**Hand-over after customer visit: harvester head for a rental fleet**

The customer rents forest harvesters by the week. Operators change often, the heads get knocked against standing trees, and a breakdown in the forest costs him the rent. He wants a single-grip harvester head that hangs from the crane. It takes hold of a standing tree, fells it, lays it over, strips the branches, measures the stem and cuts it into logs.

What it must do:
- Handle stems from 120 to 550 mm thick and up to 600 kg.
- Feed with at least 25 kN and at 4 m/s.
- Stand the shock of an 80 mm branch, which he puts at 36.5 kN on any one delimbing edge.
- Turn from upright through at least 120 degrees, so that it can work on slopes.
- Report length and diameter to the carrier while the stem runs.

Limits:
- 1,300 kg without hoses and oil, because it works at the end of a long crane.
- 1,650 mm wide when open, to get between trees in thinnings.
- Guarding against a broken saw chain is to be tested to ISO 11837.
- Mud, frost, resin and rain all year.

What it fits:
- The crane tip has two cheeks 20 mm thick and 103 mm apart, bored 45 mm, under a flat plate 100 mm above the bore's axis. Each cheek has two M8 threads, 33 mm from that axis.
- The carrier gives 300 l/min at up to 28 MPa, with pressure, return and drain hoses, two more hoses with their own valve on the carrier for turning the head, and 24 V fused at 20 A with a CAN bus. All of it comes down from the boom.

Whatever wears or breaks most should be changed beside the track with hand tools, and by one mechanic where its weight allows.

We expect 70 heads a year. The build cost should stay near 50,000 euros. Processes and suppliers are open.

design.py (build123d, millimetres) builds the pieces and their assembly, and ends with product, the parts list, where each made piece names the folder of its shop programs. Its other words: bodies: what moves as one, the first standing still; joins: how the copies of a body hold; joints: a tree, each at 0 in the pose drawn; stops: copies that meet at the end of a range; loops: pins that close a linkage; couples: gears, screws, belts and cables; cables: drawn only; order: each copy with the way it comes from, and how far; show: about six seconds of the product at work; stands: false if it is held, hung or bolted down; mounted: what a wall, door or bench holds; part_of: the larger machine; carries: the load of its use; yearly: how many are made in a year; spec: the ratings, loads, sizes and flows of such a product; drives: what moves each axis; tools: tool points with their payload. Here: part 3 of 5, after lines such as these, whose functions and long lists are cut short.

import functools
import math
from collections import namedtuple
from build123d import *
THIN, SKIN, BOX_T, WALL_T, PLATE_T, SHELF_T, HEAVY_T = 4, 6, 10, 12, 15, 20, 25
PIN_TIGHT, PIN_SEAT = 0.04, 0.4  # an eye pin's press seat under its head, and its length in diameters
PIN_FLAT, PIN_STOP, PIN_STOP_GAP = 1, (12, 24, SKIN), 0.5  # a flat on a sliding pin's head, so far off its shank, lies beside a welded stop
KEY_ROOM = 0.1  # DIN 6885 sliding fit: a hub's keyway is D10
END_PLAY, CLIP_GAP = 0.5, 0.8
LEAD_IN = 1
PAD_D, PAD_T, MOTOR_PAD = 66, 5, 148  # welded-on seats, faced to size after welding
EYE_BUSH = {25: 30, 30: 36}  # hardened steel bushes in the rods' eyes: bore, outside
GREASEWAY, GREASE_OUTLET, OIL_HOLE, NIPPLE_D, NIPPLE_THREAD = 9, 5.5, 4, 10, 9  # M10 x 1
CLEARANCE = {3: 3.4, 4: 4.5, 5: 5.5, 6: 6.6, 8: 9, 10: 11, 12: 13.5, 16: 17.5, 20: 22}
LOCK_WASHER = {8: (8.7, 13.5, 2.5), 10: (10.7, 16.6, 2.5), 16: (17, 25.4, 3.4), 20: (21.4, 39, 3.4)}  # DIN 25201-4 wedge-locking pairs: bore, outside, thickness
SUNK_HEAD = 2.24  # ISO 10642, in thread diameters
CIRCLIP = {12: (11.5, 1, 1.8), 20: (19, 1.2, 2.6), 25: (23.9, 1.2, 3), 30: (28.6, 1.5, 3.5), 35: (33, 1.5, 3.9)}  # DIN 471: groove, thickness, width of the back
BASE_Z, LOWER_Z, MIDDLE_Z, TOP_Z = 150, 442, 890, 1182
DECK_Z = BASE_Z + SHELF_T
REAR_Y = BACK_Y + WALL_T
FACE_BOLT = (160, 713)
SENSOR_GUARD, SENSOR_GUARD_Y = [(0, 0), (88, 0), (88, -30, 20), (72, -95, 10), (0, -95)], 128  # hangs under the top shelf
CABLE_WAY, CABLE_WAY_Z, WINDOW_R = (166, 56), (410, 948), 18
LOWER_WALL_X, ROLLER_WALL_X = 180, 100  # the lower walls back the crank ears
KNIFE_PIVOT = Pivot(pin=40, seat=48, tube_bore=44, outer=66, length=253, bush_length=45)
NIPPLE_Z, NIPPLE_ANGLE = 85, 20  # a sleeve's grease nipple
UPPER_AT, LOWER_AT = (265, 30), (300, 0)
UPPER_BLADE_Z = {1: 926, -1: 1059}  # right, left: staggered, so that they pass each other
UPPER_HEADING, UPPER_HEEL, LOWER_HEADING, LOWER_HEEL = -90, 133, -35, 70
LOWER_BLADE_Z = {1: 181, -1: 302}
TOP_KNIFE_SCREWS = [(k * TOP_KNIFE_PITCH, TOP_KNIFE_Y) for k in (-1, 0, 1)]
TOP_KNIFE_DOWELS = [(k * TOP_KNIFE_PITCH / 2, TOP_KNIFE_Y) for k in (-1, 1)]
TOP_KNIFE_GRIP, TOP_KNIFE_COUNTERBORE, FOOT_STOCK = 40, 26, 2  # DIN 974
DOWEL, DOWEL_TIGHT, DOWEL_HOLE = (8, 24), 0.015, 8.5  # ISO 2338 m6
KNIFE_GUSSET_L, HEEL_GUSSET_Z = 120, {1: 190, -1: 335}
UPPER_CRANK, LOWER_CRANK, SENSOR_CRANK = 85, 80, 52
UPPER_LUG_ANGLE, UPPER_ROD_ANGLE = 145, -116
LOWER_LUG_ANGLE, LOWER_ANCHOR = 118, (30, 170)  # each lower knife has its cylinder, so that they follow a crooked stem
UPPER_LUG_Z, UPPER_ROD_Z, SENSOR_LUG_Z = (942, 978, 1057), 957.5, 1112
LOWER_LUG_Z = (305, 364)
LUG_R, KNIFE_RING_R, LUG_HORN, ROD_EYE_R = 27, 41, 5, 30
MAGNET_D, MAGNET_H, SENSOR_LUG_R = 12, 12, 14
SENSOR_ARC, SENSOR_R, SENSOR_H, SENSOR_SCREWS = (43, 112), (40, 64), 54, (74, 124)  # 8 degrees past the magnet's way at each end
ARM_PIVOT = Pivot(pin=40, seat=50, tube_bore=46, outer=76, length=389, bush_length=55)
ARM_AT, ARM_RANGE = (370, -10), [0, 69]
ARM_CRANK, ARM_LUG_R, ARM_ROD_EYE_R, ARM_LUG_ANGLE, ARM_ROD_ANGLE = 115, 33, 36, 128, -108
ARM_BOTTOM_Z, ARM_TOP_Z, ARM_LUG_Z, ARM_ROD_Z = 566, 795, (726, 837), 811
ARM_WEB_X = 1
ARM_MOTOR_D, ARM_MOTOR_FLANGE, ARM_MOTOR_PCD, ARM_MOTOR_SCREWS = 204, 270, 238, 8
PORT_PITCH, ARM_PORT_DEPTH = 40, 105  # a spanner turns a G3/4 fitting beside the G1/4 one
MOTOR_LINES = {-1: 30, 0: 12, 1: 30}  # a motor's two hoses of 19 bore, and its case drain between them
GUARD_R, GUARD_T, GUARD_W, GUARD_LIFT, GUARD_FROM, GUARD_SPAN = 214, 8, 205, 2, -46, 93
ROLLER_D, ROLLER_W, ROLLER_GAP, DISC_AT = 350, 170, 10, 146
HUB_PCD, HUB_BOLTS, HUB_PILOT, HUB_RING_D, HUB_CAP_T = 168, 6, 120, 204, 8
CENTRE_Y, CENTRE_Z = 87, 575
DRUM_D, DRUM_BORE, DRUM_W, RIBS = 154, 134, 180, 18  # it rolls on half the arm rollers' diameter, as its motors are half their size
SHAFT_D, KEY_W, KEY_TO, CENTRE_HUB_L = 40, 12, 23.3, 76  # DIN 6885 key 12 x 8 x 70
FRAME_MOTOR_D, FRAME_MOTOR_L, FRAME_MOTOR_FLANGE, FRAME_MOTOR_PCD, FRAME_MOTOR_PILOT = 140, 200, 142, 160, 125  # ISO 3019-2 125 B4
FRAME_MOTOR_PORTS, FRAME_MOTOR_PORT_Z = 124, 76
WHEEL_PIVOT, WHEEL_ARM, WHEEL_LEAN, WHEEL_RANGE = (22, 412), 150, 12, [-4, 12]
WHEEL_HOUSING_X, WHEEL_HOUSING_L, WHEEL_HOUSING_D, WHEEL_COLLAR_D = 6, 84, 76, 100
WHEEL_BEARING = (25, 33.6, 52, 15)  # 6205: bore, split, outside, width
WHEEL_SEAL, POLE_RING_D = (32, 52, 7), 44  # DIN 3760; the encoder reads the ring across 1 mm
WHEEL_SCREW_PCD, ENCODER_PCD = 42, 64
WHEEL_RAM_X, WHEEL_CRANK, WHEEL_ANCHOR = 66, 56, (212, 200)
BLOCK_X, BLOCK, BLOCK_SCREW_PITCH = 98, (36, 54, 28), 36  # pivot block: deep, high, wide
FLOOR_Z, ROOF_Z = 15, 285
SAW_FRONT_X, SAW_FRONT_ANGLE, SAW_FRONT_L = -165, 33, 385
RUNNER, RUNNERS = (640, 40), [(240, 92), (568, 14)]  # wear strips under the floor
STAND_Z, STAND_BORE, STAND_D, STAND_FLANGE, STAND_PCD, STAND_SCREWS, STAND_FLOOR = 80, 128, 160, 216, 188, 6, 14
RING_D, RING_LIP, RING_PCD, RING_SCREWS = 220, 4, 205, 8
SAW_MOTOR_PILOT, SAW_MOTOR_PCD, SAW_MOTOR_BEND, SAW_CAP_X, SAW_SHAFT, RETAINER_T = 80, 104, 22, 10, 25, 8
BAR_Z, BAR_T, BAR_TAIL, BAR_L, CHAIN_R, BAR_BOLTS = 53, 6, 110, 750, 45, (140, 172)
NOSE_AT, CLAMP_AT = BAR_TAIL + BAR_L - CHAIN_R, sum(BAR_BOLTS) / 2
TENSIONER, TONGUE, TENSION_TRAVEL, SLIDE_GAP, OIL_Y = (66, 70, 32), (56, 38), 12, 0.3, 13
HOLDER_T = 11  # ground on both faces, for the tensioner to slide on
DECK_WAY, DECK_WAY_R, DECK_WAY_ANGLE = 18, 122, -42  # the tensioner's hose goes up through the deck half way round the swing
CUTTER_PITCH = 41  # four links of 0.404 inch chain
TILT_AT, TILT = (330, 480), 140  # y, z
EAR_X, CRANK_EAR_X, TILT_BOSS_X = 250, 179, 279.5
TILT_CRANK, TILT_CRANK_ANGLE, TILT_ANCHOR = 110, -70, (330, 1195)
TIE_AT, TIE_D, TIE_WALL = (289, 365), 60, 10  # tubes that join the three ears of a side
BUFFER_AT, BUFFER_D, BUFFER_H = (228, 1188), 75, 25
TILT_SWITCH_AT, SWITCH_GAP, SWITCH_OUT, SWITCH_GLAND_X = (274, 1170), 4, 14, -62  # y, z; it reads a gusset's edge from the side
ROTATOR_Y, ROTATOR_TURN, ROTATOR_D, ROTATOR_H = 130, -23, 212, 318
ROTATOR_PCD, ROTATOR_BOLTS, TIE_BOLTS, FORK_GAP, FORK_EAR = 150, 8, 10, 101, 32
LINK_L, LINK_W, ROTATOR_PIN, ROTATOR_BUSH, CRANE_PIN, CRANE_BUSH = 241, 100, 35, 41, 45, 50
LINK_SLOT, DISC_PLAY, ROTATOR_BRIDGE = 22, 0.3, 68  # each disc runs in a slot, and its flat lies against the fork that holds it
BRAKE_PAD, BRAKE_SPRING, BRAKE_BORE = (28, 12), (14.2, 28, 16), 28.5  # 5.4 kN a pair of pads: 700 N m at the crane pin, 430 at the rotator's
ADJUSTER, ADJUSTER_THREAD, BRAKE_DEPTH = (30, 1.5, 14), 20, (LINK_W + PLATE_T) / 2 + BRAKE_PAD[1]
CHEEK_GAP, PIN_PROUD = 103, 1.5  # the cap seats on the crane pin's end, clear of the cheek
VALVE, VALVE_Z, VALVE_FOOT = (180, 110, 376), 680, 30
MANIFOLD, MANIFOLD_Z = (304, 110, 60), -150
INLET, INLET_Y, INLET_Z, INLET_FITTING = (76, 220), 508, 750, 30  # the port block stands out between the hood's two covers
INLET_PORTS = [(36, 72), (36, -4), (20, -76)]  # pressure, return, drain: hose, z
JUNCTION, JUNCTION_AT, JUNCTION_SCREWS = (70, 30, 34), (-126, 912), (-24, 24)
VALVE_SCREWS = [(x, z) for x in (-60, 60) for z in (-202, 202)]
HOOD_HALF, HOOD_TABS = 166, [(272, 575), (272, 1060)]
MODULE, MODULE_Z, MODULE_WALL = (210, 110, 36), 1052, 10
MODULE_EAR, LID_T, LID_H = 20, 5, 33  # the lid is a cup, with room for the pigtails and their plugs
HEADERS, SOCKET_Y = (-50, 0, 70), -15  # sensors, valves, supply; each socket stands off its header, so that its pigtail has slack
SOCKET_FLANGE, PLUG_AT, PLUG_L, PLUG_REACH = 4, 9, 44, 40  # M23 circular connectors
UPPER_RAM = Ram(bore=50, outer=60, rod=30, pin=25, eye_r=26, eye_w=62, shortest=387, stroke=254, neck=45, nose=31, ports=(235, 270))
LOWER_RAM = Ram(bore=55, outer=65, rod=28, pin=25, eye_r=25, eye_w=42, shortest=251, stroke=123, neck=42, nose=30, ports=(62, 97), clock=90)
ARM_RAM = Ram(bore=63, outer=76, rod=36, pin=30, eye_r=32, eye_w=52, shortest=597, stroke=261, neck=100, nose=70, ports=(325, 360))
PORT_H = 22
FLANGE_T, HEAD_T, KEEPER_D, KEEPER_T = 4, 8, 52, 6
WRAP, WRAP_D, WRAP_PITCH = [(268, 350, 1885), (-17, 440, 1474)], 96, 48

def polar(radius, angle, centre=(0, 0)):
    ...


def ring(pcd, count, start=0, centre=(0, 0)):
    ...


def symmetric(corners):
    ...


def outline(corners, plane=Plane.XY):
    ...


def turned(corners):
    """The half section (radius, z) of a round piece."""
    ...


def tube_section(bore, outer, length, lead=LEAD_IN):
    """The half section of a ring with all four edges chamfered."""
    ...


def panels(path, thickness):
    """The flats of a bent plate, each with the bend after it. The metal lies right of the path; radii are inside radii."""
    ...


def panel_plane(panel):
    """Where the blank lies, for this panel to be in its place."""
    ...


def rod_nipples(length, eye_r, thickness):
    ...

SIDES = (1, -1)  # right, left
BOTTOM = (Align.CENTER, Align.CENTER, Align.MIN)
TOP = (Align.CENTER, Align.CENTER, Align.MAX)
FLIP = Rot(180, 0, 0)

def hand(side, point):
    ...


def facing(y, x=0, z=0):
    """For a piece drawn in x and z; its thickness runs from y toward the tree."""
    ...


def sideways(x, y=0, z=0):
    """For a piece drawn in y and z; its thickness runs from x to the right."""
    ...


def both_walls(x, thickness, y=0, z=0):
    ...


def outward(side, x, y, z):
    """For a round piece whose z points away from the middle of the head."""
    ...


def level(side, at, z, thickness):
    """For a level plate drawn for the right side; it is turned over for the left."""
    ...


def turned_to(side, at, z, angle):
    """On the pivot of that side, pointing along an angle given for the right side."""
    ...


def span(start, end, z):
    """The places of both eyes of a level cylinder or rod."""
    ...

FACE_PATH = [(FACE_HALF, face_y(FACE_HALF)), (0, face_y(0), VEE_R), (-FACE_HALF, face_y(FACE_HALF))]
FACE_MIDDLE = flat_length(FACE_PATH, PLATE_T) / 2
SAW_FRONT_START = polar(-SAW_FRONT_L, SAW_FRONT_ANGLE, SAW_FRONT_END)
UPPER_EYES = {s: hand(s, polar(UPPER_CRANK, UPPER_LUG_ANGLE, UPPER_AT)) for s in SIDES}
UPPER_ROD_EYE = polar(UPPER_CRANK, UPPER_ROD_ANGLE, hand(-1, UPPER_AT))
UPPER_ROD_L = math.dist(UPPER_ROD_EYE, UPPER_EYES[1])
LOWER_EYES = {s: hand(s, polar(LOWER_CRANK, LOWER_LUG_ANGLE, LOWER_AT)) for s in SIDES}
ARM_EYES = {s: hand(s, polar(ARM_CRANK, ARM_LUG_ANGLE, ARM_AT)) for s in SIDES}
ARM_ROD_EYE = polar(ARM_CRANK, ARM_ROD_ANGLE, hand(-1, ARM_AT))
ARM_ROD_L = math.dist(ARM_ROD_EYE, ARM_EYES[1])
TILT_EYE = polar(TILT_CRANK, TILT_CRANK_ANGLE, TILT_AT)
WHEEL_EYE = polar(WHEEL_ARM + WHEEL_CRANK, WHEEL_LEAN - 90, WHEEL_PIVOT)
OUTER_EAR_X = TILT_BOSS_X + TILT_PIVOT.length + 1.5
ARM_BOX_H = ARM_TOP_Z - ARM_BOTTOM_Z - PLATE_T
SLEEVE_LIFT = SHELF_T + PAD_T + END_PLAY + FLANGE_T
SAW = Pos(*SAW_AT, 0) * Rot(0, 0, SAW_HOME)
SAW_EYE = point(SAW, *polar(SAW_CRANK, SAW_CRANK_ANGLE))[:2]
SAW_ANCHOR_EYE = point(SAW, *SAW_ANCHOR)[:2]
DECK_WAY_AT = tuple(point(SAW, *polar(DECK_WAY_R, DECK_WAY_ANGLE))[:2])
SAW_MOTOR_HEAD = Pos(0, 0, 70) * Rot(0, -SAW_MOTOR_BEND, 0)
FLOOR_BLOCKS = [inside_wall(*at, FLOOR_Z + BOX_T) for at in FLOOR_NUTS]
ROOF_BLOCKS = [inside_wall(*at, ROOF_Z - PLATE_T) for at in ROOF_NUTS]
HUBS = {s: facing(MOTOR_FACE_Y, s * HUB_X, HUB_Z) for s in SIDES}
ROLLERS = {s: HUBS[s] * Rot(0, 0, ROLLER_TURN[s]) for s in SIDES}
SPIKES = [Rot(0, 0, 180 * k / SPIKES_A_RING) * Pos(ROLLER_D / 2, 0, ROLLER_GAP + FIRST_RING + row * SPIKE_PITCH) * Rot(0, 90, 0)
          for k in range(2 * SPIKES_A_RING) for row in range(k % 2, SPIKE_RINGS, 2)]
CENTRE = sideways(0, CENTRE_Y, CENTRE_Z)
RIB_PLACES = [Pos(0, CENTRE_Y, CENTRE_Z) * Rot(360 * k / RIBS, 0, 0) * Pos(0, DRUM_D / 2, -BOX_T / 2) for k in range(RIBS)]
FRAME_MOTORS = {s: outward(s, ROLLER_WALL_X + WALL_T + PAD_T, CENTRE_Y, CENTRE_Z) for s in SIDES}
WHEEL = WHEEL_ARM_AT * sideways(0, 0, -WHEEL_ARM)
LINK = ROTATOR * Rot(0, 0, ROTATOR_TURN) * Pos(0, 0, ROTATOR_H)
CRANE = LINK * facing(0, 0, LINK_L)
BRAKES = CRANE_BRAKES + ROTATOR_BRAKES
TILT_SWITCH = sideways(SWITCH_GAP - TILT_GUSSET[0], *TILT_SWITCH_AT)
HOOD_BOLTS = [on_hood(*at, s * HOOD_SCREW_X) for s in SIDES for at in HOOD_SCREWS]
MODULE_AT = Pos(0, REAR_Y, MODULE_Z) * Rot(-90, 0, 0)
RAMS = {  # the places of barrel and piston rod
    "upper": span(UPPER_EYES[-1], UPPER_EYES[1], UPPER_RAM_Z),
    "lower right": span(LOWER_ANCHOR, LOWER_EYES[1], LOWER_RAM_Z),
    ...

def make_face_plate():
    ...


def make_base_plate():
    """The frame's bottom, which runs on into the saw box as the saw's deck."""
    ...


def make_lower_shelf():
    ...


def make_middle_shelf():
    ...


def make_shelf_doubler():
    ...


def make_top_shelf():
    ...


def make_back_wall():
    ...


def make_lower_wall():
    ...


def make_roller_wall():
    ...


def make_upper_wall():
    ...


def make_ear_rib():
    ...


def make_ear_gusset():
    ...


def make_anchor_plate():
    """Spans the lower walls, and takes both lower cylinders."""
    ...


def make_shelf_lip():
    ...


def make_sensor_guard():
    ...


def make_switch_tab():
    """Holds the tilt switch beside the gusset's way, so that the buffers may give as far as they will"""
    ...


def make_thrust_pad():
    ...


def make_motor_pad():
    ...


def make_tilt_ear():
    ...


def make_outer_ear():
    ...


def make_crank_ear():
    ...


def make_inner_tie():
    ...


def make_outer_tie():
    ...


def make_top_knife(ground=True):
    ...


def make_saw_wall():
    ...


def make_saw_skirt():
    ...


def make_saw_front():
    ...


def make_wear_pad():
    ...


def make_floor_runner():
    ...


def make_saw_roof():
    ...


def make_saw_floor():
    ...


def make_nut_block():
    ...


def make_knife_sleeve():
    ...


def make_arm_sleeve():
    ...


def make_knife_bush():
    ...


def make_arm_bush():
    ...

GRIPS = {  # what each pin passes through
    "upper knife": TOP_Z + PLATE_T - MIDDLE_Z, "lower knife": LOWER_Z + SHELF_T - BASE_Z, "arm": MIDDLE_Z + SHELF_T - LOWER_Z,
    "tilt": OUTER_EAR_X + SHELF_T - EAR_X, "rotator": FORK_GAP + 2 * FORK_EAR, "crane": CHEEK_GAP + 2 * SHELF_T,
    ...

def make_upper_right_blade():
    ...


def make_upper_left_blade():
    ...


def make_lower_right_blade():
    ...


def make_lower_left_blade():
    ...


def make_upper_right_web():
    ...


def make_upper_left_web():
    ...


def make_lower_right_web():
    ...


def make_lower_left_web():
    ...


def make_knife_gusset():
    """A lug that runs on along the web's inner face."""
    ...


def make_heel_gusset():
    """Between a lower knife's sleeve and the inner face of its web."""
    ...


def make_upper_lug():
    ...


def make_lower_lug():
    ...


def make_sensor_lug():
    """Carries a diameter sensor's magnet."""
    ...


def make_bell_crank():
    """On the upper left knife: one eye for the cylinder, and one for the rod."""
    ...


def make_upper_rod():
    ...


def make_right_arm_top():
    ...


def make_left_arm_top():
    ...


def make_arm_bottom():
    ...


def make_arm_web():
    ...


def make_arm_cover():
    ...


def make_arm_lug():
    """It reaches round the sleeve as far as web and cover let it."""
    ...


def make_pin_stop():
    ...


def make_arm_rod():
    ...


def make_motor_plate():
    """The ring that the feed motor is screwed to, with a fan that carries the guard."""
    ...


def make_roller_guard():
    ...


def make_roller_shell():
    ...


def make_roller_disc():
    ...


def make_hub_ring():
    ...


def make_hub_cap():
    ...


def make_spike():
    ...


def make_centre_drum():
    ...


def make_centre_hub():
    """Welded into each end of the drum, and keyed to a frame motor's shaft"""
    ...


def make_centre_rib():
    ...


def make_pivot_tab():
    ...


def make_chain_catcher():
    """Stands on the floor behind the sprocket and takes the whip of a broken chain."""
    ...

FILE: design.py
# ======== Bought units
def ram_barrel(ram):
    """A cylinder's barrel along x from its eye, with a grease nipple, a port block and two fittings."""
    end, floor, r = ram.shortest - ram.nose, ram.neck + ram.bore / 4, ram.outer / 2
    with BuildPart() as part:
        revolve(outline([(ram.neck, 0), (ram.neck, r - 4), (ram.neck + 4, r), (end - 14, r), (end - 14, r + 1), (end - 2, r + 1), (end, r - 1), (end, 0)]), Axis.X)
        Cylinder(ram.eye_r, ram.eye_w)
        Box(ram.neck + 1, 1.4 * ram.eye_r, 0.8 * ram.eye_w, align=(Align.MIN, Align.CENTER, Align.CENTER))
        with PolarLocations(0, 2 if ram.clock else 1):
            add(facing(1 - ram.eye_r) * make_grease_nipple())
        Hole(ram.pin / 2)
        with Locations(Rot(ram.clock, 0, 0) * Pos(sum(ram.ports) / 2, r)):
            Box(ram.ports[1] - ram.ports[0] + 24, 14, min(26, r + 4))
        with BuildSketch(Plane.XZ.rotated((ram.clock, 0, 0)).offset(-r)):
            with Locations(*[(x, 0) for x in ram.ports]):
                RegularPolygon(8.5, 6)
        extrude(amount=-PORT_H)
        top = floor + ram.stroke + ram.bore / 2
        revolve(outline([(floor, 0), (floor, ram.bore / 2), (top, ram.bore / 2), (top, ram.rod / 2), (end, ram.rod / 2), (end, 0)]), Axis.X, mode=Mode.SUBTRACT)
    return part.part


def ram_rod(ram):
    """Its piston and rod, along -x from the rod's eye."""
    face, rod, piston = ram.neck + ram.bore / 4 - ram.shortest, ram.rod / 2 - 0.04, ram.bore / 2 - 0.04
    with BuildPart() as part:
        revolve(outline([(face, 0), (face, piston), (face + ram.bore / 2, piston), (face + ram.bore / 2, rod), (0, rod), (0, 0)]), Axis.X)
        Cylinder(ram.eye_r, ram.eye_w)
        add(sideways(ram.eye_r - 1) * make_grease_nipple())
        Hole(ram.pin / 2)
    return part.part


def make_arm_motor():
    body = ARM_MOTOR_D / 2
    with BuildPart() as part:
        revolve(turned([(0, -150), (60, -150), (66, -132), (body - 6, -132), (body, -126), (body, 0), (ARM_MOTOR_FLANGE / 2, 0), (ARM_MOTOR_FLANGE / 2, 20),
                        (98, 20), (92, 70), (76, 118), (45, 118), (45, 60), (60, 60), (60, 30), (0, 30)]), Axis.Z)
        with PolarLocations(ARM_MOTOR_PCD / 2, ARM_MOTOR_SCREWS, 180 / ARM_MOTOR_SCREWS):
            Hole(CLEARANCE[16] / 2)
        for k, hose in MOTOR_LINES.items():
            with Locations(facing(body, k * PORT_PITCH, -ARM_PORT_DEPTH)):
                Hole(hose / 2 + 2, 16)  # G3/4 ports and G1/4 drain
    return part.part


def make_arm_motor_shaft():
    pilot, top = HUB_PILOT / 2, DISC_AT + BOX_T + THIN
    with BuildPart() as part:
        revolve(turned([(0, 30.1), (59.95, 30.1), (59.95, 59.9), (44.95, 59.9), (44.95, 120), (101, 120), (101, DISC_AT), (pilot, DISC_AT),
                        (pilot, top - LEAD_IN), (pilot - LEAD_IN, top), (0, top)]), Axis.Z)
        with Locations((0, 0, top)):
            with Locations((0, 0), *ring(HUB_PCD, HUB_BOLTS)):
                Hole(8, 41)  # M16
    return part.part


def make_frame_motor():
    r, end = FRAME_MOTOR_D / 2, FRAME_MOTOR_L
    with BuildPart() as part:
        with BuildSketch():
            RectangleRounded(FRAME_MOTOR_FLANGE, FRAME_MOTOR_FLANGE, 14)
        extrude(amount=18)
        revolve(turned([(0, -8), (FRAME_MOTOR_PILOT / 2 - 1, -8), (FRAME_MOTOR_PILOT / 2 - 0.03, -7), (FRAME_MOTOR_PILOT / 2 - 0.03, 1), (58, 1), (58, 70), (r, 80),
                        (r, 140), (r - 2, 142), (r, 144), (r, 166), (r - 2, 168), (r, 170), (r, end - 8), (r - 8, end), (0, end)]), Axis.Z)
        with Locations((0, FRAME_MOTOR_PORT_Z - 8, FRAME_MOTOR_PORTS)):
            Box(84, 52, 3 * PORT_PITCH)  # port block
        revolve(turned([(0, -8), (SHAFT_D / 2, -8), (SHAFT_D / 2, 30), (26, 30), (26, 50), (0, 50)]), Axis.Z, mode=Mode.SUBTRACT)
        with PolarLocations(FRAME_MOTOR_PCD / 2, 4, 45):
            Hole(CLEARANCE[12] / 2, 19)
    return part.part


def make_frame_motor_shaft():
    r, collar = SHAFT_D / 2 - 0.02, DRUM_W / 2 - THIN + END_PLAY - ROLLER_WALL_X - WALL_T - PAD_T
    tip = collar - 82
    with BuildPart() as part:
        revolve(turned([(0, tip), (r - LEAD_IN, tip), (r, tip + LEAD_IN), (r, collar), (25, collar), (25, -9), (r, -9), (r, 30.1), (25.95, 30.1), (25.95, 49.9), (0, 49.9)]), Axis.Z)
        with Locations((0, 0, (collar + tip) / 2)):
            Box(KEY_TO - 0.3, KEY_W - 0.04, 70, align=(Align.MIN, Align.CENTER, Align.CENTER))
    return part.part


def make_saw_motor():
    pilot = SAW_MOTOR_PILOT / 2 - 0.03
    with BuildPart() as part:
        revolve(turned([(0, -10), (pilot, -10), (pilot, 0), (61, 0), (61, 24), (48, 28), (48, 70), (30, 88), (0, 88)]), Axis.Z)
        with Locations(SAW_MOTOR_HEAD):
            Cylinder(41, 60, align=BOTTOM)
            with Locations((SAW_CAP_X, 0, 55)):
                Box(92, 80, 36, align=BOTTOM)  # port cap
        revolve(turned([(0, -10), (SAW_SHAFT / 2, -10), (SAW_SHAFT / 2, 10), (24, 10), (24, 30), (0, 30)]), Axis.Z, mode=Mode.SUBTRACT)
        with PolarLocations(SAW_MOTOR_PCD / 2, 4, 45):
            Hole(4, 21)  # M8
    return part.part


SPROCKET_Z, SPROCKET_H = BAR_Z - 3, 18
SHAFT_TIP = SPROCKET_Z + 0.5 - STAND_Z - STAND_FLOOR


def make_saw_motor_shaft():
    r, shoulder = SAW_SHAFT / 2 - 0.02, SHAFT_TIP + SPROCKET_H - 0.5
    with BuildPart() as part:
        revolve(turned([(0, SHAFT_TIP), (r, SHAFT_TIP), (r, shoulder), (17, shoulder), (17, -11), (r, -11), (r, 10.1), (23.95, 10.1), (23.95, 29.9), (0, 29.9)]), Axis.Z)
        with Locations((0, 0, SHAFT_TIP)):
            Box(15.5, 7.96, SPROCKET_H, align=(Align.MIN, Align.CENTER, Align.MIN))  # DIN 6885 key 8 x 7
            Hole(4, 20)  # M8
    return part.part


def make_saw_sprocket():
    with BuildPart() as part:
        revolve(turned([(SAW_SHAFT / 2, 0), (CHAIN_R, 0), (CHAIN_R, 12), (24, 12), (24, SPROCKET_H), (SAW_SHAFT / 2, SPROCKET_H)]), Axis.Z)
        Box(15.8, 8 + KEY_ROOM, 2 * SPROCKET_H, align=(Align.MIN, Align.CENTER, Align.CENTER), mode=Mode.SUBTRACT)
        with Locations((0, 0, 6)):
            with PolarLocations(CHAIN_R, 14):
                Box(14, 12, 2.2, mode=Mode.SUBTRACT)  # pockets for the drive links
    return part.part


def make_saw_bar():
    half = CHAIN_R - 0.2
    with BuildPart() as part:
        with BuildSketch():
            add(outline([(BAR_TAIL, -half, 20), (NOSE_AT + half - 1, -half, half - 1), (NOSE_AT + half - 1, half, half - 1), (BAR_TAIL, half, 20)]))
            SlotCenterPoint((BAR_TAIL, 0), (BAR_BOLTS[1], 0), CLEARANCE[12], mode=Mode.SUBTRACT)
        extrude(amount=BAR_T)
        with Locations((CLAMP_AT, OIL_Y, BAR_T)):
            Hole(OIL_HOLE / 2, 4)  # leads to the chain's groove
        with Locations((NOSE_AT, 0, BAR_T / 2)):
            Cylinder(CHAIN_R + 1, 2.2, mode=Mode.SUBTRACT)
            Cylinder(20, 2.2)
    return part.part


def make_nose_sprocket():
    with BuildPart() as part:
        Cylinder(CHAIN_R, 2)
        Hole(20.04)
    return part.part


def make_saw_chain():
    back = CHAIN_R + 8
    with BuildPart() as part:
        with BuildSketch():
            with Locations((NOSE_AT / 2, 0)):
                SlotCenterToCenter(NOSE_AT, 2 * back)
                SlotCenterToCenter(NOSE_AT, 2 * CHAIN_R, mode=Mode.SUBTRACT)
                with PolarLocations(back, 2, 90):
                    with GridLocations(0, CUTTER_PITCH, 1, NOSE_AT // CUTTER_PITCH):
                        Polygon((-1, -8), (3, -8), (5, 8), (-1, 5), align=None)  # cutters
        extrude(amount=4, both=True)
    return part.part


def make_chain_tensioner():
    """The bar is bolted to its tongue. Its plunger pushes off the swing ring, and two small pistons take up the sliding gap."""
    body = HOLDER_T + SLIDE_GAP
    with BuildPart() as part:
        with BuildSketch(Plane((CLAMP_AT, 0, 0))):
            RectangleRounded(*TONGUE, 8)
        extrude(amount=body)
        with BuildSketch(Plane((CLAMP_AT, 0, body))):
            RectangleRounded(*TENSIONER[:2], 14)
        extrude(amount=TENSIONER[2])
        with Locations(*[(CLAMP_AT, s * 27, HOLDER_T) for s in SIDES]):
            Cylinder(6, SLIDE_GAP, align=BOTTOM)
        with Locations(sideways(RING_D / 2, 0, body + 13)):
            Cylinder(9, CLAMP_AT - RING_D / 2, align=BOTTOM)
        with Locations(*[(x, 0) for x in BAR_BOLTS]):
            Hole(6, 26)  # M12
    return part.part


def make_rotator_base():
    with BuildPart() as part:
        revolve(turned([(0, 0), (95, 0), (95, 16), (64, 22), (64, 59.5), (44.95, 59.5), (44.95, 90.1), (64.95, 90.1), (64.95, 149.9), (0, 149.9)]), Axis.Z)
        with PolarLocations(ROTATOR_PCD / 2, ROTATOR_BOLTS):
            Cylinder(15, 40, align=BOTTOM)
            Hole(8, 32)  # M16
        for angle in (-22.5, -157.5):  # plugged through-ports
            with BuildSketch(Rot(0, 0, angle) * sideways(60, 0, 31)):
                RegularPolygon(12, 6, major_radius=False)
            extrude(amount=44)
    return part.part


def make_rotator_housing():
    r = ROTATOR_D / 2
    ear = symmetric([(64, 190), (46, ROTATOR_H + 48, 44)])
    with BuildPart() as part:
        revolve(turned([(45, 60), (r - 3, 60), (r, 63), (r, 81), (r - 1.5, 82), (r, 83), (r, 101), (r - 3, 104), (84, 104), (84, 164), (r - 3, 164), (r, 167),
                        (r, 191), (r - 3, 194), (0, 194), (0, 150), (65, 150), (65, 90), (45, 90)]), Axis.Z)
        with Locations((0, 0, 46)):
            with PolarLocations(r - 11, TIE_BOLTS):
                Cylinder(5.5, 125, align=BOTTOM)
                Cylinder(8, 15, align=BOTTOM)
        for x in (FORK_GAP / 2, -FORK_GAP / 2 - FORK_EAR):
            extrude(outline(ear, Plane.YZ.offset(x)), FORK_EAR)
        extrude(outline(symmetric([(60, 190), (52, ROTATOR_H - ROTATOR_BRIDGE)]), Plane.YZ), FORK_GAP / 2 + 1, both=True)
        with Locations(*[facing(62, s * 22, 222) for s in SIDES]):
            Cylinder(11, 36)  # hose fittings
        with Locations(sideways(0, 0, ROTATOR_H)):
            Hole(ROTATOR_PIN / 2)
    return part.part


SOLENOIDS = [(s * 62, 48 * (k - 3.5)) for s in SIDES for k in range(8)]
VALVE_ELBOWS, ELBOW_X, ELBOW_Y = (-16, 134), 138, 95

def make_valve_block():
    wide, deep, high = VALVE
    with BuildPart() as part:
        with Locations((0, VALVE_FOOT + deep / 2, 0)):
            Box(wide, deep, high)
        with Locations((0, VALVE_FOOT + deep - MANIFOLD[1] / 2, MANIFOLD_Z)):
            Box(*MANIFOLD)  # saw and tilt section
        with Locations(*[(0, (VALVE_FOOT + 3) / 2, s * (high / 2 + 5)) for s in SIDES]):
            Box(wide - 20, VALVE_FOOT + 3, 46)  # feet
        with Locations(*[facing(VALVE_FOOT + deep, x, z) for x, z in SOLENOIDS]):
            Cylinder(18, 52, align=TOP)
            Cylinder(9, 64, align=TOP)
        with Locations(facing(INLET_Y - REAR_Y, 0, INLET_Z - VALVE_Z)):
            Box(*INLET, INLET_Y - REAR_Y - VALVE_FOOT - deep, align=BOTTOM)
            for hose, z in INLET_PORTS:
                with Locations((0, z)):
                    Cylinder(hose / 2 + 7, INLET_FITTING, align=TOP)
        for s in SIDES:
            with Locations(*[(s * (wide / 2 + 31), ELBOW_Y + 14, z) for z in VALVE_ELBOWS]):
                Box(66, 28, 3 * PORT_PITCH)  # elbows for the feed motors
        with Locations(*[facing(0, x, z) for x, z in VALVE_SCREWS]):
            Hole(CLEARANCE[12] / 2, 40)
    return part.part


def make_diameter_sensor():
    start, arc = SENSOR_ARC
    with BuildPart() as part:
        revolve(Rot(0, 0, -arc / 2) * turned([(SENSOR_R[0], 0), (SENSOR_R[1], 0), (SENSOR_R[1], -SENSOR_H, 4), (SENSOR_R[0], -SENSOR_H, 4)]), Axis.Z, arc)
        with Locations(*[polar(SENSOR_CRANK, a - start - arc / 2) for a in SENSOR_SCREWS]):
            Hole(3, 14)  # M6
    return part.part


def make_sensor_junction():
    with BuildPart() as part:
        with BuildSketch():
            RectangleRounded(*JUNCTION[:2], 5)
        extrude(amount=JUNCTION[2])
        with Locations(*[(x, 0) for x in JUNCTION_SCREWS]):
            Hole(CLEARANCE[6] / 2)
    return part.part


def make_length_encoder():
    with BuildPart() as part:
        revolve(turned([(23, 0), (WHEEL_HOUSING_D / 2, 0), (WHEEL_HOUSING_D / 2, 6), (26, 6), (26, 26), (0, 26), (0, 14), (23, 14)]), Axis.Z)
        with PolarLocations(ENCODER_PCD / 2, 3):
            Hole(CLEARANCE[5] / 2)
    return part.part


def make_pole_ring():
    """Its hub is clamped on the wheel's shaft, and keeps the bearings."""
    r = POLE_RING_D / 2
    with BuildPart() as part:
        revolve(turned([(4.1, 0), (16, 0), (16, 1), (r, 1), (r, 10), (r - 4, 10), (r - 4, 3), (4.1, 3)]), Axis.Z)
    return part.part


def make_proximity_switch():
    with BuildPart() as part:
        Cylinder(9, 55, align=TOP)  # M18 x 1, sensing face on z = 0
    return part.part


def make_switch_nut():
    with BuildPart() as part:
        with BuildSketch():
            RegularPolygon(12, 6, major_radius=False)
        extrude(amount=THIN)
        Hole(9)  # M18 x 1
    return part.part


def make_tilt_buffer():
    with BuildPart() as part:
        revolve(turned([(0, -WALL_T), (6, -WALL_T), (6, 0), (BUFFER_D / 2, 0), (BUFFER_D / 2 - 2, BUFFER_H, 4), (0, BUFFER_H)]), Axis.Z)
    return part.part


def make_wall_grommet():
    wide, high = CABLE_WAY
    with BuildPart() as part:
        for grow, z, thickness, mode in ((0, 0, WALL_T, Mode.ADD), (2, -3, 3, Mode.ADD), (2, WALL_T, 3, Mode.ADD), (-4, -3, WALL_T + 6, Mode.SUBTRACT)):
            with BuildSketch(Plane.XY.offset(z)):
                RectangleRounded(wide + 2 * grow, high + 2 * grow, WINDOW_R + grow)
            extrude(amount=thickness, mode=mode)
    return part.part


def make_deck_grommet():
    r = DECK_WAY / 2
    with BuildPart() as part:
        revolve(turned([(r - 4, -3), (r + 2, -3), (r + 2, 0), (r, 0), (r, SHELF_T), (r + 2, SHELF_T), (r + 2, SHELF_T + 3), (r - 4, SHELF_T + 3)]), Axis.Z)
    return part.part


def make_face_nut():
    with BuildPart() as part:
        with BuildSketch():
            RegularPolygon(15, 6, major_radius=False)
        extrude(amount=18)
        Cylinder(13.5, 24, align=BOTTOM)
        Hole(10)  # M20
    return part.part


def make_brake_pad():
    with BuildPart() as part:
        Cylinder(BRAKE_PAD[0] / 2, BRAKE_PAD[1], align=BOTTOM)
    return part.part


def make_brake_adjuster():
    d, _, length = ADJUSTER
    with BuildPart() as part:
        Cylinder(d / 2, length, align=TOP)
        with BuildSketch():
            RegularPolygon(7, 6, major_radius=False)
        extrude(amount=-8, mode=Mode.SUBTRACT)
    return part.part


def make_hose_wrap():
    """The straight run of the spiral guard round the hose bundle, with the seam between its turns."""
    r, turns = WRAP_D / 2, round(math.dist(*WRAP) / WRAP_PITCH)
    with BuildPart() as part:
        Cylinder(r, math.dist(*WRAP), align=BOTTOM)
        Hole(r - 4)
        with Locations(*[Pos(0, 0, k * WRAP_PITCH) * Rot(9, 0, 0) for k in range(1, turns)]):
            Torus(r + 0.3, 1.6, mode=Mode.SUBTRACT)
    return part.part


def make_cable_gland():
    with BuildPart() as part:
        revolve(turned([(0, -8), (8, -8), (8, 0), (7.6, 0), (7.6, 5.5), (10.6, 5.5), (10.6, 19), (7.6, 25), (0, 25)]), Axis.Z)
        with BuildSketch():
            RegularPolygon(9.5, 6, major_radius=False)
        extrude(amount=3.5)
        Hole(5)
    return part.part


def make_module_socket():
    """Screwed into the lid from inside, against the seal in its flange."""
    with BuildPart() as part:
        with BuildSketch():
            RegularPolygon(15, 6, major_radius=False)
        extrude(amount=-SOCKET_FLANGE)
        Cylinder(12.5, LID_T + 2, align=BOTTOM)  # M25 x 1.5
        Cylinder(11.5, PLUG_AT + 10, align=BOTTOM)  # M23 x 1
    return part.part


def make_module_plug():
    """Angled, with a coupling nut; its cable leaves toward +y."""
    with BuildPart() as part:
        revolve(turned([(0, 0), (14, 0), (14, 18), (12.5, 18), (12.5, PLUG_L, 3), (0, PLUG_L)]), Axis.Z)
        with Locations(facing(0, 0, PLUG_L - 14)):
            Cylinder(10, PLUG_REACH, align=TOP)
        Hole(11.5, 10)  # M23 x 1
    return part.part


def make_grease_nipple():
    with BuildPart() as part:
        revolve(turned([(0, -5.5), (NIPPLE_D / 2, -5.5), (NIPPLE_D / 2, 3), (2.4, 5.5), (3.25, 7.5), (2, 9.5), (0, 9.5)]), Axis.Z)
        with BuildSketch():
            RegularPolygon(5.5, 6, major_radius=False)
        extrude(amount=3)
    return part.part


def make_magnet():
    with BuildPart() as part:
        Cylinder(MAGNET_D / 2, MAGNET_H, align=BOTTOM)
    return part.part


def make_knife_dowel():
    with BuildPart() as part:
        Cylinder((DOWEL[0] + DOWEL_TIGHT) / 2, DOWEL[1], align=BOTTOM)
        chamfer(part.edges().filter_by(GeomType.CIRCLE), 0.8)
    return part.part


def washer(bore, outside, thickness):
    with BuildPart() as part:
        Cylinder(outside / 2, thickness, align=BOTTOM)
        Hole(bore / 2)
    return part.part


def eye_bush(pin, length):
    """Grease comes through its cross holes."""
    with BuildPart() as part:
        revolve(tube_section(pin, EYE_BUSH[pin] + PIN_TIGHT, length, 0.5), Axis.Z)
        with Locations(sideways(0, 0, length / 2)):
            Hole(OIL_HOLE / 2)
    return part.part


def circlip(diameter):
    groove, thickness, back = CIRCLIP[diameter]
    with BuildPart() as part:
        with Locations((-0.15 * back, 0)):
            Cylinder(groove / 2 + 0.85 * back, thickness, align=TOP)
        Hole(groove / 2)
        Box(groove, 3, 4 * thickness, align=(Align.MIN, Align.CENTER, Align.CENTER), mode=Mode.SUBTRACT)
    return part.part


@functools.cache
def hex_bolt(d, length):
    flats, high = {8: (13, 5.3), 10: (16, 6.4), 12: (18, 7.5), 16: (24, 10), 20: (30, 12.5), 30: (36, 14)}[d]
    with BuildPart() as part:
        with BuildSketch():
            RegularPolygon(flats / 2, 6, major_radius=False)
        extrude(amount=high)
        revolve(turned([(0, 0), (0.6 * flats, 0), (0.6 * flats, high - 0.08 * flats), (0.48 * flats, high), (0, high)]), Axis.Z, mode=Mode.INTERSECT)
        Cylinder(d / 2, length, align=TOP)
    return part.part


@functools.cache
def cap_screw(d, length):
    head, key = {3: (5.5, 2.5), 4: (7, 3), 5: (8.5, 4), 6: (10, 5), 8: (13, 6), 12: (18, 10), 16: (24, 14)}[d]
    with BuildPart() as part:
        Cylinder(head / 2, d, align=BOTTOM)
        Cylinder(d / 2, length, align=TOP)
        with BuildSketch(Plane.XY.offset(d)):
            RegularPolygon(key / 2, 6, major_radius=False)
        extrude(amount=-0.55 * d, mode=Mode.SUBTRACT)
    return part.part


@functools.cache
def sunk_screw(d, length):
    with BuildPart() as part:
        revolve(turned([(0, -length), (d / 2, -length), (d / 2, (1 - SUNK_HEAD) * d / 2), (SUNK_HEAD * d / 2, 0), (0, 0)]), Axis.Z)
        with BuildSketch():
            RegularPolygon(0.3 * d, 6, major_radius=False)
        extrude(amount=-0.44 * d, mode=Mode.SUBTRACT)
    return part.part


# ======== Assembly
KNIFE_SLEEVES = [turned_to(s, at, z + SLEEVE_LIFT, NIPPLE_ANGLE) for at, z in ((UPPER_AT, MIDDLE_Z), (LOWER_AT, BASE_Z)) for s in SIDES]
ARM_SLEEVES = [turned_to(s, ARM_AT, LOWER_Z + SLEEVE_LIFT, NIPPLE_ANGLE) for s in SIDES]
TILT_BOSSES = [outward(s, TILT_BOSS_X, *TILT_AT) for s in SIDES]
PINS = {  # the places of the pins' heads
    "upper knife": [Pos(*hand(s, UPPER_AT), TOP_Z + PLATE_T) for s in SIDES],
    "lower knife": [Pos(*hand(s, LOWER_AT), BASE_Z) * FLIP for s in SIDES],
    "arm": [Pos(*hand(s, ARM_AT), MIDDLE_Z + SHELF_T) for s in SIDES],
    "tilt": [outward(s, EAR_X, *TILT_AT) * FLIP for s in SIDES],
    "rotator": [LINK * sideways(GRIPS["rotator"] / 2)],
    "crane": [CRANE * FLIP * Pos(0, 0, GRIPS["crane"] / 2)],
    "knife eye": [turned_to(s, at, LOWER_LUG_Z[0], angle) * FLIP for at, angle in ((LOWER_EYES[1], LOWER_LUG_ANGLE), (LOWER_ANCHOR, -90)) for s in SIDES],
    "upper eye": [Pos(*UPPER_EYES[-1], UPPER_LUG_Z[2] + PLATE_T) * Rot(0, 0, 180 - UPPER_LUG_ANGLE)],
    "knife double": [Pos(*UPPER_EYES[1], UPPER_LUG_Z[2] + PLATE_T) * Rot(0, 0, UPPER_LUG_ANGLE)],
    "knife rod": [Pos(*UPPER_ROD_EYE, UPPER_LUG_Z[1] + PLATE_T) * Rot(0, 0, UPPER_ROD_ANGLE)],
    "arm eye": [Pos(*ARM_EYES[-1], ARM_TOP_Z + PLATE_T) * Rot(0, 0, 180 - ARM_LUG_ANGLE)],
    "arm double": [Pos(*ARM_EYES[1], ARM_LUG_Z[1] + PLATE_T) * Rot(0, 0, ARM_LUG_ANGLE)],
    "arm rod": [Pos(*ARM_ROD_EYE, ARM_LUG_Z[1] + PLATE_T) * Rot(0, 0, ARM_ROD_ANGLE)],
    "tilt anchor": [outward(s, CRANK_EAR_X, *TILT_ANCHOR) * FLIP for s in SIDES],
    "tilt eye": [outward(s, CRANK_EAR_X, *TILT_EYE) * FLIP for s in SIDES],
    "wheel eye": [sideways(WHEEL_RAM_X + GRIPS["wheel eye"] / 2, *at) for at in (WHEEL_ANCHOR, WHEEL_EYE)],
}
PIN_STOPS = [place * Pos(-ram.pin / 2 - PIN_FLAT - PIN_STOP_GAP, 0)
             for ram, pins in ((ARM_RAM, ("arm double", "arm rod", "arm eye")), (UPPER_RAM, ("knife double", "knife rod", "upper eye")), (LOWER_RAM, ("knife eye",)))
             for pin in pins for place in PINS[pin]]
UPPER_ROD_ENDS, ARM_ROD_ENDS = span(UPPER_ROD_EYE, UPPER_EYES[1], UPPER_ROD_Z), span(ARM_ROD_EYE, ARM_EYES[1], ARM_ROD_Z)
THRUST_PADS = {  # by the plate that they are welded to
    "Base plate": [Pos(*hand(s, LOWER_AT), DECK_Z) for s in SIDES],
    "Lower shelf": [Pos(*hand(s, LOWER_AT), LOWER_Z) * FLIP for s in SIDES] + [Pos(*hand(s, ARM_AT), LOWER_Z + SHELF_T) for s in SIDES],
    "Middle shelf": [Pos(*hand(s, UPPER_AT), MIDDLE_Z + SHELF_T) for s in SIDES],
    "Top shelf": [Pos(*hand(s, UPPER_AT), TOP_Z) * FLIP for s in SIDES],
    "Shelf doubler": [Pos(*hand(s, ARM_AT), MIDDLE_Z - SHELF_T) * FLIP for s in SIDES],
    "Tilt ear": [outward(s, EAR_X + SHELF_T, *TILT_AT) for s in SIDES],
}
NIPPLES = [*[p * sideways(pivot.outer / 2, 0, NIPPLE_Z) for pivot, places in ((KNIFE_PIVOT, KNIFE_SLEEVES), (ARM_PIVOT, ARM_SLEEVES)) for p in places],
           *[head * Pos(0, 0, HEAD_T) for kind in ("tilt", "rotator", "crane") for head in PINS[kind]],
           *[UPPER_ROD_ENDS[0] * p for p in rod_nipples(UPPER_ROD_L, ROD_EYE_R, SHELF_T)], *[ARM_ROD_ENDS[0] * p for p in rod_nipples(ARM_ROD_L, ARM_ROD_EYE_R, HEAVY_T)]]
KEEPERS = [head * Pos(0, 0, -GRIPS[kind]) * FLIP for kind in ("upper knife", "lower knife", "arm", "tilt", "rotator") for head in PINS[kind]]
SAW_STUDS = [Pos(*SAW_ANCHOR_EYE, BASE_Z), Pos(*SAW_EYE, STAND_Z) * FLIP]
FACE_BOLTS = [Location(panel_plane(panels(FACE_PATH, PLATE_T)[s < 0])) * Pos(FACE_MIDDLE - s * FACE_BOLT[0], FACE_BOLT[1]) * FLIP for s in SIDES]
SAW_FRONT_AT = Pos(*SAW_FRONT_START) * Rot(0, 0, SAW_FRONT_ANGLE) * facing(0)
WHEEL_CLEVIS = [WHEEL_RAM_X + GRIPS["wheel eye"] / 2 - SKIN, WHEEL_RAM_X - GRIPS["wheel eye"] / 2]
WHEEL_END = WHEEL_HOUSING_X + WHEEL_HOUSING_L
WHEEL_BEARINGS = [WHEEL * Pos(0, 0, x) for x in (WHEEL_HOUSING_X + WHEEL_SEAL[2], WHEEL_END - WHEEL_BEARING[3])]
HUB_FACE = DISC_AT + BOX_T + THIN + HUB_CAP_T
HUB_SEATS = [p * Pos(0, 0, HUB_FACE) for p in ROLLERS.values()]
SHAFT_SEATS = [WHEEL * Pos(0, 0, WHEEL_END + 3), SAW * Pos(0, 0, SPROCKET_Z - 3) * FLIP]
KEEPER_SEATS = [p * Pos(0, 0, KEEPER_T) for p in KEEPERS]
HOOD_SEATS = [outward(s, HOOD_HALF + THIN, *at) for at in HOOD_TABS for s in SIDES] + HOOD_BOLTS
CHAIN_Z = BAR_Z + BAR_T / 2
BRAKE_SPRINGS = [LINK * p * Pos(0, 0, PLATE_T / 2 + BRAKE_PAD[1]) for p in BRAKES]
CRANE_CAP = CRANE * Pos(0, 0, GRIPS["crane"] / 2 + PIN_PROUD)
JUNCTION_PLACE = facing(REAR_Y, *JUNCTION_AT) * FLIP
SOCKETS = [MODULE_AT * Pos(x, SOCKET_Y, MODULE[2] + LID_H - LID_T) for x in HEADERS]
WRAP_AT = Location(Plane(WRAP[0], z_dir=Vector(WRAP[1]) - Vector(WRAP[0])))


def copies(piece, places):
    return [place * piece for place in places]


def on_lock_washers(d, seats):
    """The places of the screws whose wedge-locking washers lie on these seats."""
    return [seat * Pos(0, 0, LOCK_WASHER[d][2]) for seat in seats]


def clips(*kinds):
    return [head * Pos(0, 0, -GRIPS[kind] - CLIP_GAP - 0.05) for kind in kinds for head in PINS[kind]]


def both_ends(sleeves, length):
    return [place * end for place in sleeves for end in (Pos(0, 0, length), FLIP)]


def web_at(side, at, heading):
    return turned_to(side, at, 0, heading) * facing(HEAVY_T / 2)


if __name__ == "__main__":
    assembly = Compound(children=[
        Pos(0, 0, BASE_Z) * make_base_plate(),  # Base plate-1
        Pos(0, 0, LOWER_Z) * make_lower_shelf(),  # Lower shelf-1
        Pos(0, 0, MIDDLE_Z) * make_middle_shelf(),  # Middle shelf-1
        Pos(0, 0, TOP_Z) * make_top_shelf(),  # Top shelf-1
        *copies(make_shelf_doubler(), [level(s, (0, 0), MIDDLE_Z - SHELF_T, SHELF_T) for s in SIDES]),  # Shelf doubler
        Pos(0, 0, 0) * make_face_plate(),  # Face plate-1
        facing(REAR_Y) * make_back_wall(),  # Back wall-1
        *copies(make_lower_wall(), both_walls(LOWER_WALL_X, WALL_T)),  # Lower wall
        *copies(make_roller_wall(), both_walls(ROLLER_WALL_X, WALL_T)),  # Roller wall
        *copies(make_upper_wall(), both_walls(ROLLER_WALL_X, WALL_T)),  # Upper wall
        *copies(make_ear_rib(), both_walls(EAR_X, SHELF_T)),  # Ear rib
        *copies(make_ear_gusset(), both_walls(EAR_X, SHELF_T, 0, LOWER_Z + SHELF_T)),  # Ear gusset
        *copies(make_anchor_plate(), [Pos(0, 0, z) for z in LOWER_LUG_Z]),  # Anchor plate
        *copies(make_thrust_pad(), sum(THRUST_PADS.values(), [])),  # Thrust pad
        *copies(make_motor_pad(), [p * Pos(0, 0, -PAD_T) for p in FRAME_MOTORS.values()]),  # Motor pad
        *copies(make_shelf_lip(), [level(s, (0, 0), LOWER_Z + SHELF_T, SKIN) for s in SIDES]),  # Shelf lip
        *copies(make_sensor_guard(), [facing(SENSOR_GUARD_Y) * level(s, (ROLLER_WALL_X + WALL_T, TOP_Z), 0, SKIN) for s in SIDES]),  # Sensor guard
        TILT_SWITCH * Pos(0, 0, SWITCH_OUT) * make_switch_tab(),  # Switch tab-1
        *copies(make_tilt_ear(), both_walls(EAR_X, SHELF_T)),  # Tilt ear
        *copies(make_outer_ear(), both_walls(OUTER_EAR_X, SHELF_T)),  # Outer ear
        *copies(make_crank_ear(), both_walls(CRANK_EAR_X, PLATE_T)),  # Crank ear
        *copies(make_inner_tie(), [outward(s, CRANK_EAR_X + PLATE_T, *TIE_AT) for s in SIDES]),  # Inner tie
        *copies(make_outer_tie(), [outward(s, EAR_X + SHELF_T, *TIE_AT) for s in SIDES]),  # Outer tie
        *copies(make_wall_grommet(), [facing(REAR_Y, 0, z) for z in CABLE_WAY_Z]),  # Wall grommet
        Pos(*DECK_WAY_AT, BASE_Z) * make_deck_grommet(),  # Deck grommet-1
        Pos(0, 0, TOP_Z + PLATE_T) * make_top_knife(),  # Top knife-1
        *copies(make_knife_dowel(), [Pos(x, y, TOP_Z) for x, y in TOP_KNIFE_DOWELS]),  # Knife dowel
        *copies(cap_screw(16, 55), [Pos(x, y, TOP_Z + PLATE_T + TOP_KNIFE_GRIP) for x, y in TOP_KNIFE_SCREWS]),  # Knife screw
        *copies(washer(21, 37, 3), FACE_BOLTS),  # Face washer
        *copies(hex_bolt(20, 45), [p * Pos(0, 0, 3) for p in FACE_BOLTS]),  # Face bolt
        *copies(make_face_nut(), [p * FLIP * Pos(0, 0, PLATE_T) for p in FACE_BOLTS]),  # Face nut

        Pos(0, 0, 0) * make_saw_wall(),  # Saw wall-1
        Pos(0, 0, 0) * make_saw_skirt(),  # Saw skirt-1
        SAW_FRONT_AT * make_saw_front(),  # Saw front-1
        SAW_FRONT_AT * Pos(126, 232, BOX_T) * make_wear_pad(),  # Wear pad-1
        *copies(make_floor_runner(), [SAW * Pos(*at) for at in RUNNERS]),  # Floor runner
        Pos(0, 0, ROOF_Z) * make_saw_roof(),  # Saw roof-1
        Pos(0, 0, FLOOR_Z) * make_saw_floor(),  # Saw floor-1
        *copies(make_nut_block(), FLOOR_BLOCKS + ROOF_BLOCKS + [p * Pos(0, 0, -THIN - PLATE_T) for p in HOOD_BOLTS]),  # Nut block
        *copies(sunk_screw(10, 25), [p * Pos(0, 0, -BOX_T) * FLIP for p in FLOOR_BLOCKS]),  # Floor screw
        *copies(sunk_screw(10, 25), [p * Pos(0, 0, PLATE_T + BOX_T) for p in ROOF_BLOCKS]),  # Roof screw
        SAW * sideways(-85, 0, FLOOR_Z + BOX_T) * make_chain_catcher(),  # Chain catcher-1

        *copies(make_knife_sleeve(), KNIFE_SLEEVES),  # Knife sleeve
        *copies(make_knife_bush(), both_ends(KNIFE_SLEEVES, KNIFE_PIVOT.length)),  # Knife bush
        Pos(*UPPER_AT, UPPER_BLADE_Z[1]) * make_upper_right_blade(),  # Upper right blade-1
        Pos(*hand(-1, UPPER_AT), UPPER_BLADE_Z[-1]) * make_upper_left_blade(),  # Upper left blade-1
        Pos(*LOWER_AT, LOWER_BLADE_Z[1]) * make_lower_right_blade(),  # Lower right blade-1
        Pos(*hand(-1, LOWER_AT), LOWER_BLADE_Z[-1]) * make_lower_left_blade(),  # Lower left blade-1
        web_at(1, UPPER_AT, UPPER_HEADING) * make_upper_right_web(),  # Upper right web-1
        web_at(-1, UPPER_AT, UPPER_HEADING) * make_upper_left_web(),  # Upper left web-1
        web_at(1, LOWER_AT, LOWER_HEADING) * make_lower_right_web(),  # Lower right web-1
        web_at(-1, LOWER_AT, LOWER_HEADING) * make_lower_left_web(),  # Lower left web-1
        *copies(make_knife_gusset(), [level(s, UPPER_AT, UPPER_LUG_Z[1 - s], PLATE_T) for s in SIDES]),  # Knife gusset
        *copies(make_heel_gusset(), [level(s, LOWER_AT, HEEL_GUSSET_Z[s], PLATE_T) * Rot(0, 0, LOWER_HEADING) for s in SIDES]),  # Heel gusset
        *copies(make_upper_lug(), [turned_to(1, UPPER_AT, z, UPPER_LUG_ANGLE) for z in UPPER_LUG_Z[1:]]),  # Upper lug
        Pos(*hand(-1, UPPER_AT), UPPER_LUG_Z[0]) * Rot(0, 0, UPPER_ROD_ANGLE) * make_upper_lug(),  # Upper lug-3
        Pos(*hand(-1, UPPER_AT), UPPER_LUG_Z[1]) * make_bell_crank(),  # Bell crank-1
        *copies(make_lower_lug(), [turned_to(s, LOWER_AT, z, LOWER_LUG_ANGLE) for s in SIDES for z in LOWER_LUG_Z]),  # Lower lug
        *copies(make_sensor_lug(), [turned_to(s, UPPER_AT, SENSOR_LUG_Z, UPPER_LUG_ANGLE) for s in SIDES]),  # Sensor lug
        UPPER_ROD_ENDS[0] * make_upper_rod(),  # Upper rod-1
        *copies(eye_bush(UPPER_RAM.pin, SHELF_T), UPPER_ROD_ENDS),  # Upper rod bush
        RAMS["upper"][0] * ram_barrel(UPPER_RAM),  # Upper cylinder-1
        RAMS["upper"][1] * ram_rod(UPPER_RAM),  # Upper piston-1
        *copies(ram_barrel(LOWER_RAM), [RAMS["lower right"][0], RAMS["lower left"][0]]),  # Lower cylinder
        *copies(ram_rod(LOWER_RAM), [RAMS["lower right"][1], RAMS["lower left"][1]]),  # Lower piston
        *copies(make_magnet(), [turned_to(s, UPPER_AT, SENSOR_LUG_Z, UPPER_LUG_ANGLE) * Pos(SENSOR_CRANK, 0) for s in SIDES]),  # Sensor magnet
        *copies(make_diameter_sensor(), [turned_to(s, UPPER_AT, TOP_Z, SENSOR_ARC[0] + SENSOR_ARC[1] / 2) for s in SIDES]),  # Diameter sensor
        *copies(cap_screw(6, 25), [turned_to(s, UPPER_AT, TOP_Z + PLATE_T, a) * Pos(SENSOR_CRANK, 0) for s in SIDES for a in SENSOR_SCREWS]),  # Sensor screw

        *copies(make_arm_sleeve(), ARM_SLEEVES),  # Arm sleeve
        *copies(make_arm_bush(), both_ends(ARM_SLEEVES, ARM_PIVOT.length) + [p * FLIP for p in TILT_BOSSES]),  # Arm bush
        level(1, ARM_AT, ARM_TOP_Z, PLATE_T) * make_right_arm_top(),  # Right arm top-1
        level(-1, ARM_AT, ARM_TOP_Z, PLATE_T) * make_left_arm_top(),  # Left arm top-1
        *copies(make_arm_bottom(), [level(s, ARM_AT, ARM_BOTTOM_Z, PLATE_T) for s in SIDES]),  # Arm bottom
        *copies(make_arm_web(), both_walls(ARM_AT[0] + ARM_WEB_X, WALL_T, ARM_AT[1], ARM_BOTTOM_Z + PLATE_T)),  # Arm web
        *copies(make_arm_cover(), [level(s, ARM_AT, ARM_BOTTOM_Z + PLATE_T, ARM_BOX_H) for s in SIDES]),  # Arm cover
        *copies(make_arm_lug(), [turned_to(1, ARM_AT, z, ARM_LUG_ANGLE) for z in ARM_LUG_Z] + [turned_to(-1, ARM_AT, ARM_LUG_Z[0], ARM_LUG_ANGLE)]),  # Arm lug
        Pos(*hand(-1, ARM_AT), ARM_LUG_Z[1]) * Rot(0, 0, ARM_ROD_ANGLE) * make_arm_lug(),  # Arm lug-4
        *copies(make_pin_stop(), PIN_STOPS),  # Pin stop
        ARM_ROD_ENDS[0] * make_arm_rod(),  # Arm rod-1
        *copies(eye_bush(ARM_RAM.pin, HEAVY_T), ARM_ROD_ENDS),  # Arm rod bush
        RAMS["arm"][0] * ram_barrel(ARM_RAM),  # Arm cylinder-1
        RAMS["arm"][1] * ram_rod(ARM_RAM),  # Arm piston-1
        *copies(make_motor_plate(), [HUBS[s] * level(s, (0, 0), -HEAVY_T, HEAVY_T) for s in SIDES]),  # Motor plate
        *copies(make_roller_guard(), [HUBS[s] * level(s, (0, GUARD_LIFT), -HEAVY_T, GUARD_W) * Rot(0, 0, GUARD_FROM) for s in SIDES]),  # Roller guard
        *copies(make_arm_motor(), HUBS.values()),  # Arm motor
        *copies(make_arm_motor_shaft(), ROLLERS.values()),  # Arm motor shaft
        *copies(cap_screw(16, 40), [HUBS[s] * Pos(x, y, 20) for s in SIDES for x, y in ring(ARM_MOTOR_PCD, ARM_MOTOR_SCREWS, 180 / ARM_MOTOR_SCREWS)]),  # Arm motor screw
        *copies(make_roller_shell(), [p * Pos(0, 0, ROLLER_GAP) for p in ROLLERS.values()]),  # Roller shell
        *copies(make_roller_disc(), [p * Pos(0, 0, DISC_AT) for p in ROLLERS.values()]),  # Roller disc
        *copies(make_hub_ring(), [p * Pos(0, 0, DISC_AT + BOX_T) for p in ROLLERS.values()]),  # Hub ring
        *copies(make_hub_cap(), [p * Pos(0, 0, HUB_FACE - HUB_CAP_T) for p in ROLLERS.values()]),  # Hub cap
        *copies(hex_bolt(16, 45), [p * Pos(x, y, HUB_FACE) for p in ROLLERS.values() for x, y in ring(HUB_PCD, HUB_BOLTS)]),  # Hub bolt
        *copies(washer(*LOCK_WASHER[16]), HUB_SEATS),  # Hub lock washer
        *copies(cap_screw(16, 30), on_lock_washers(16, HUB_SEATS)),  # Hub screw
        *copies(make_spike(), [p * spike for p in ROLLERS.values() for spike in SPIKES]),  # Spike

        CENTRE * make_centre_drum(),  # Centre drum-1

        *copies(make_centre_hub(), [outward(s, DRUM_W / 2 - THIN, CENTRE_Y, CENTRE_Z) for s in SIDES]),  # Centre hub
        *copies(make_centre_rib(), RIB_PLACES),  # Centre rib
        *copies(make_frame_motor(), FRAME_MOTORS.values()),  # Frame motor
        *copies(make_frame_motor_shaft(), FRAME_MOTORS.values()),  # Frame motor shaft
        *copies(cap_screw(12, 35), [p * Pos(x, y, 18) for p in FRAME_MOTORS.values() for x, y in ring(FRAME_MOTOR_PCD, 4, 45)]),  # Frame motor screw

        facing(WHEEL_PIVOT[0] + BLOCK[0] / 2 + BOX_T) * make_pivot_tab(),  # Pivot tab-1
        facing(WHEEL_PIVOT[0] + BLOCK[0] / 2) * Rot(0, 180, 0) * make_pivot_tab(),  # Pivot tab-2
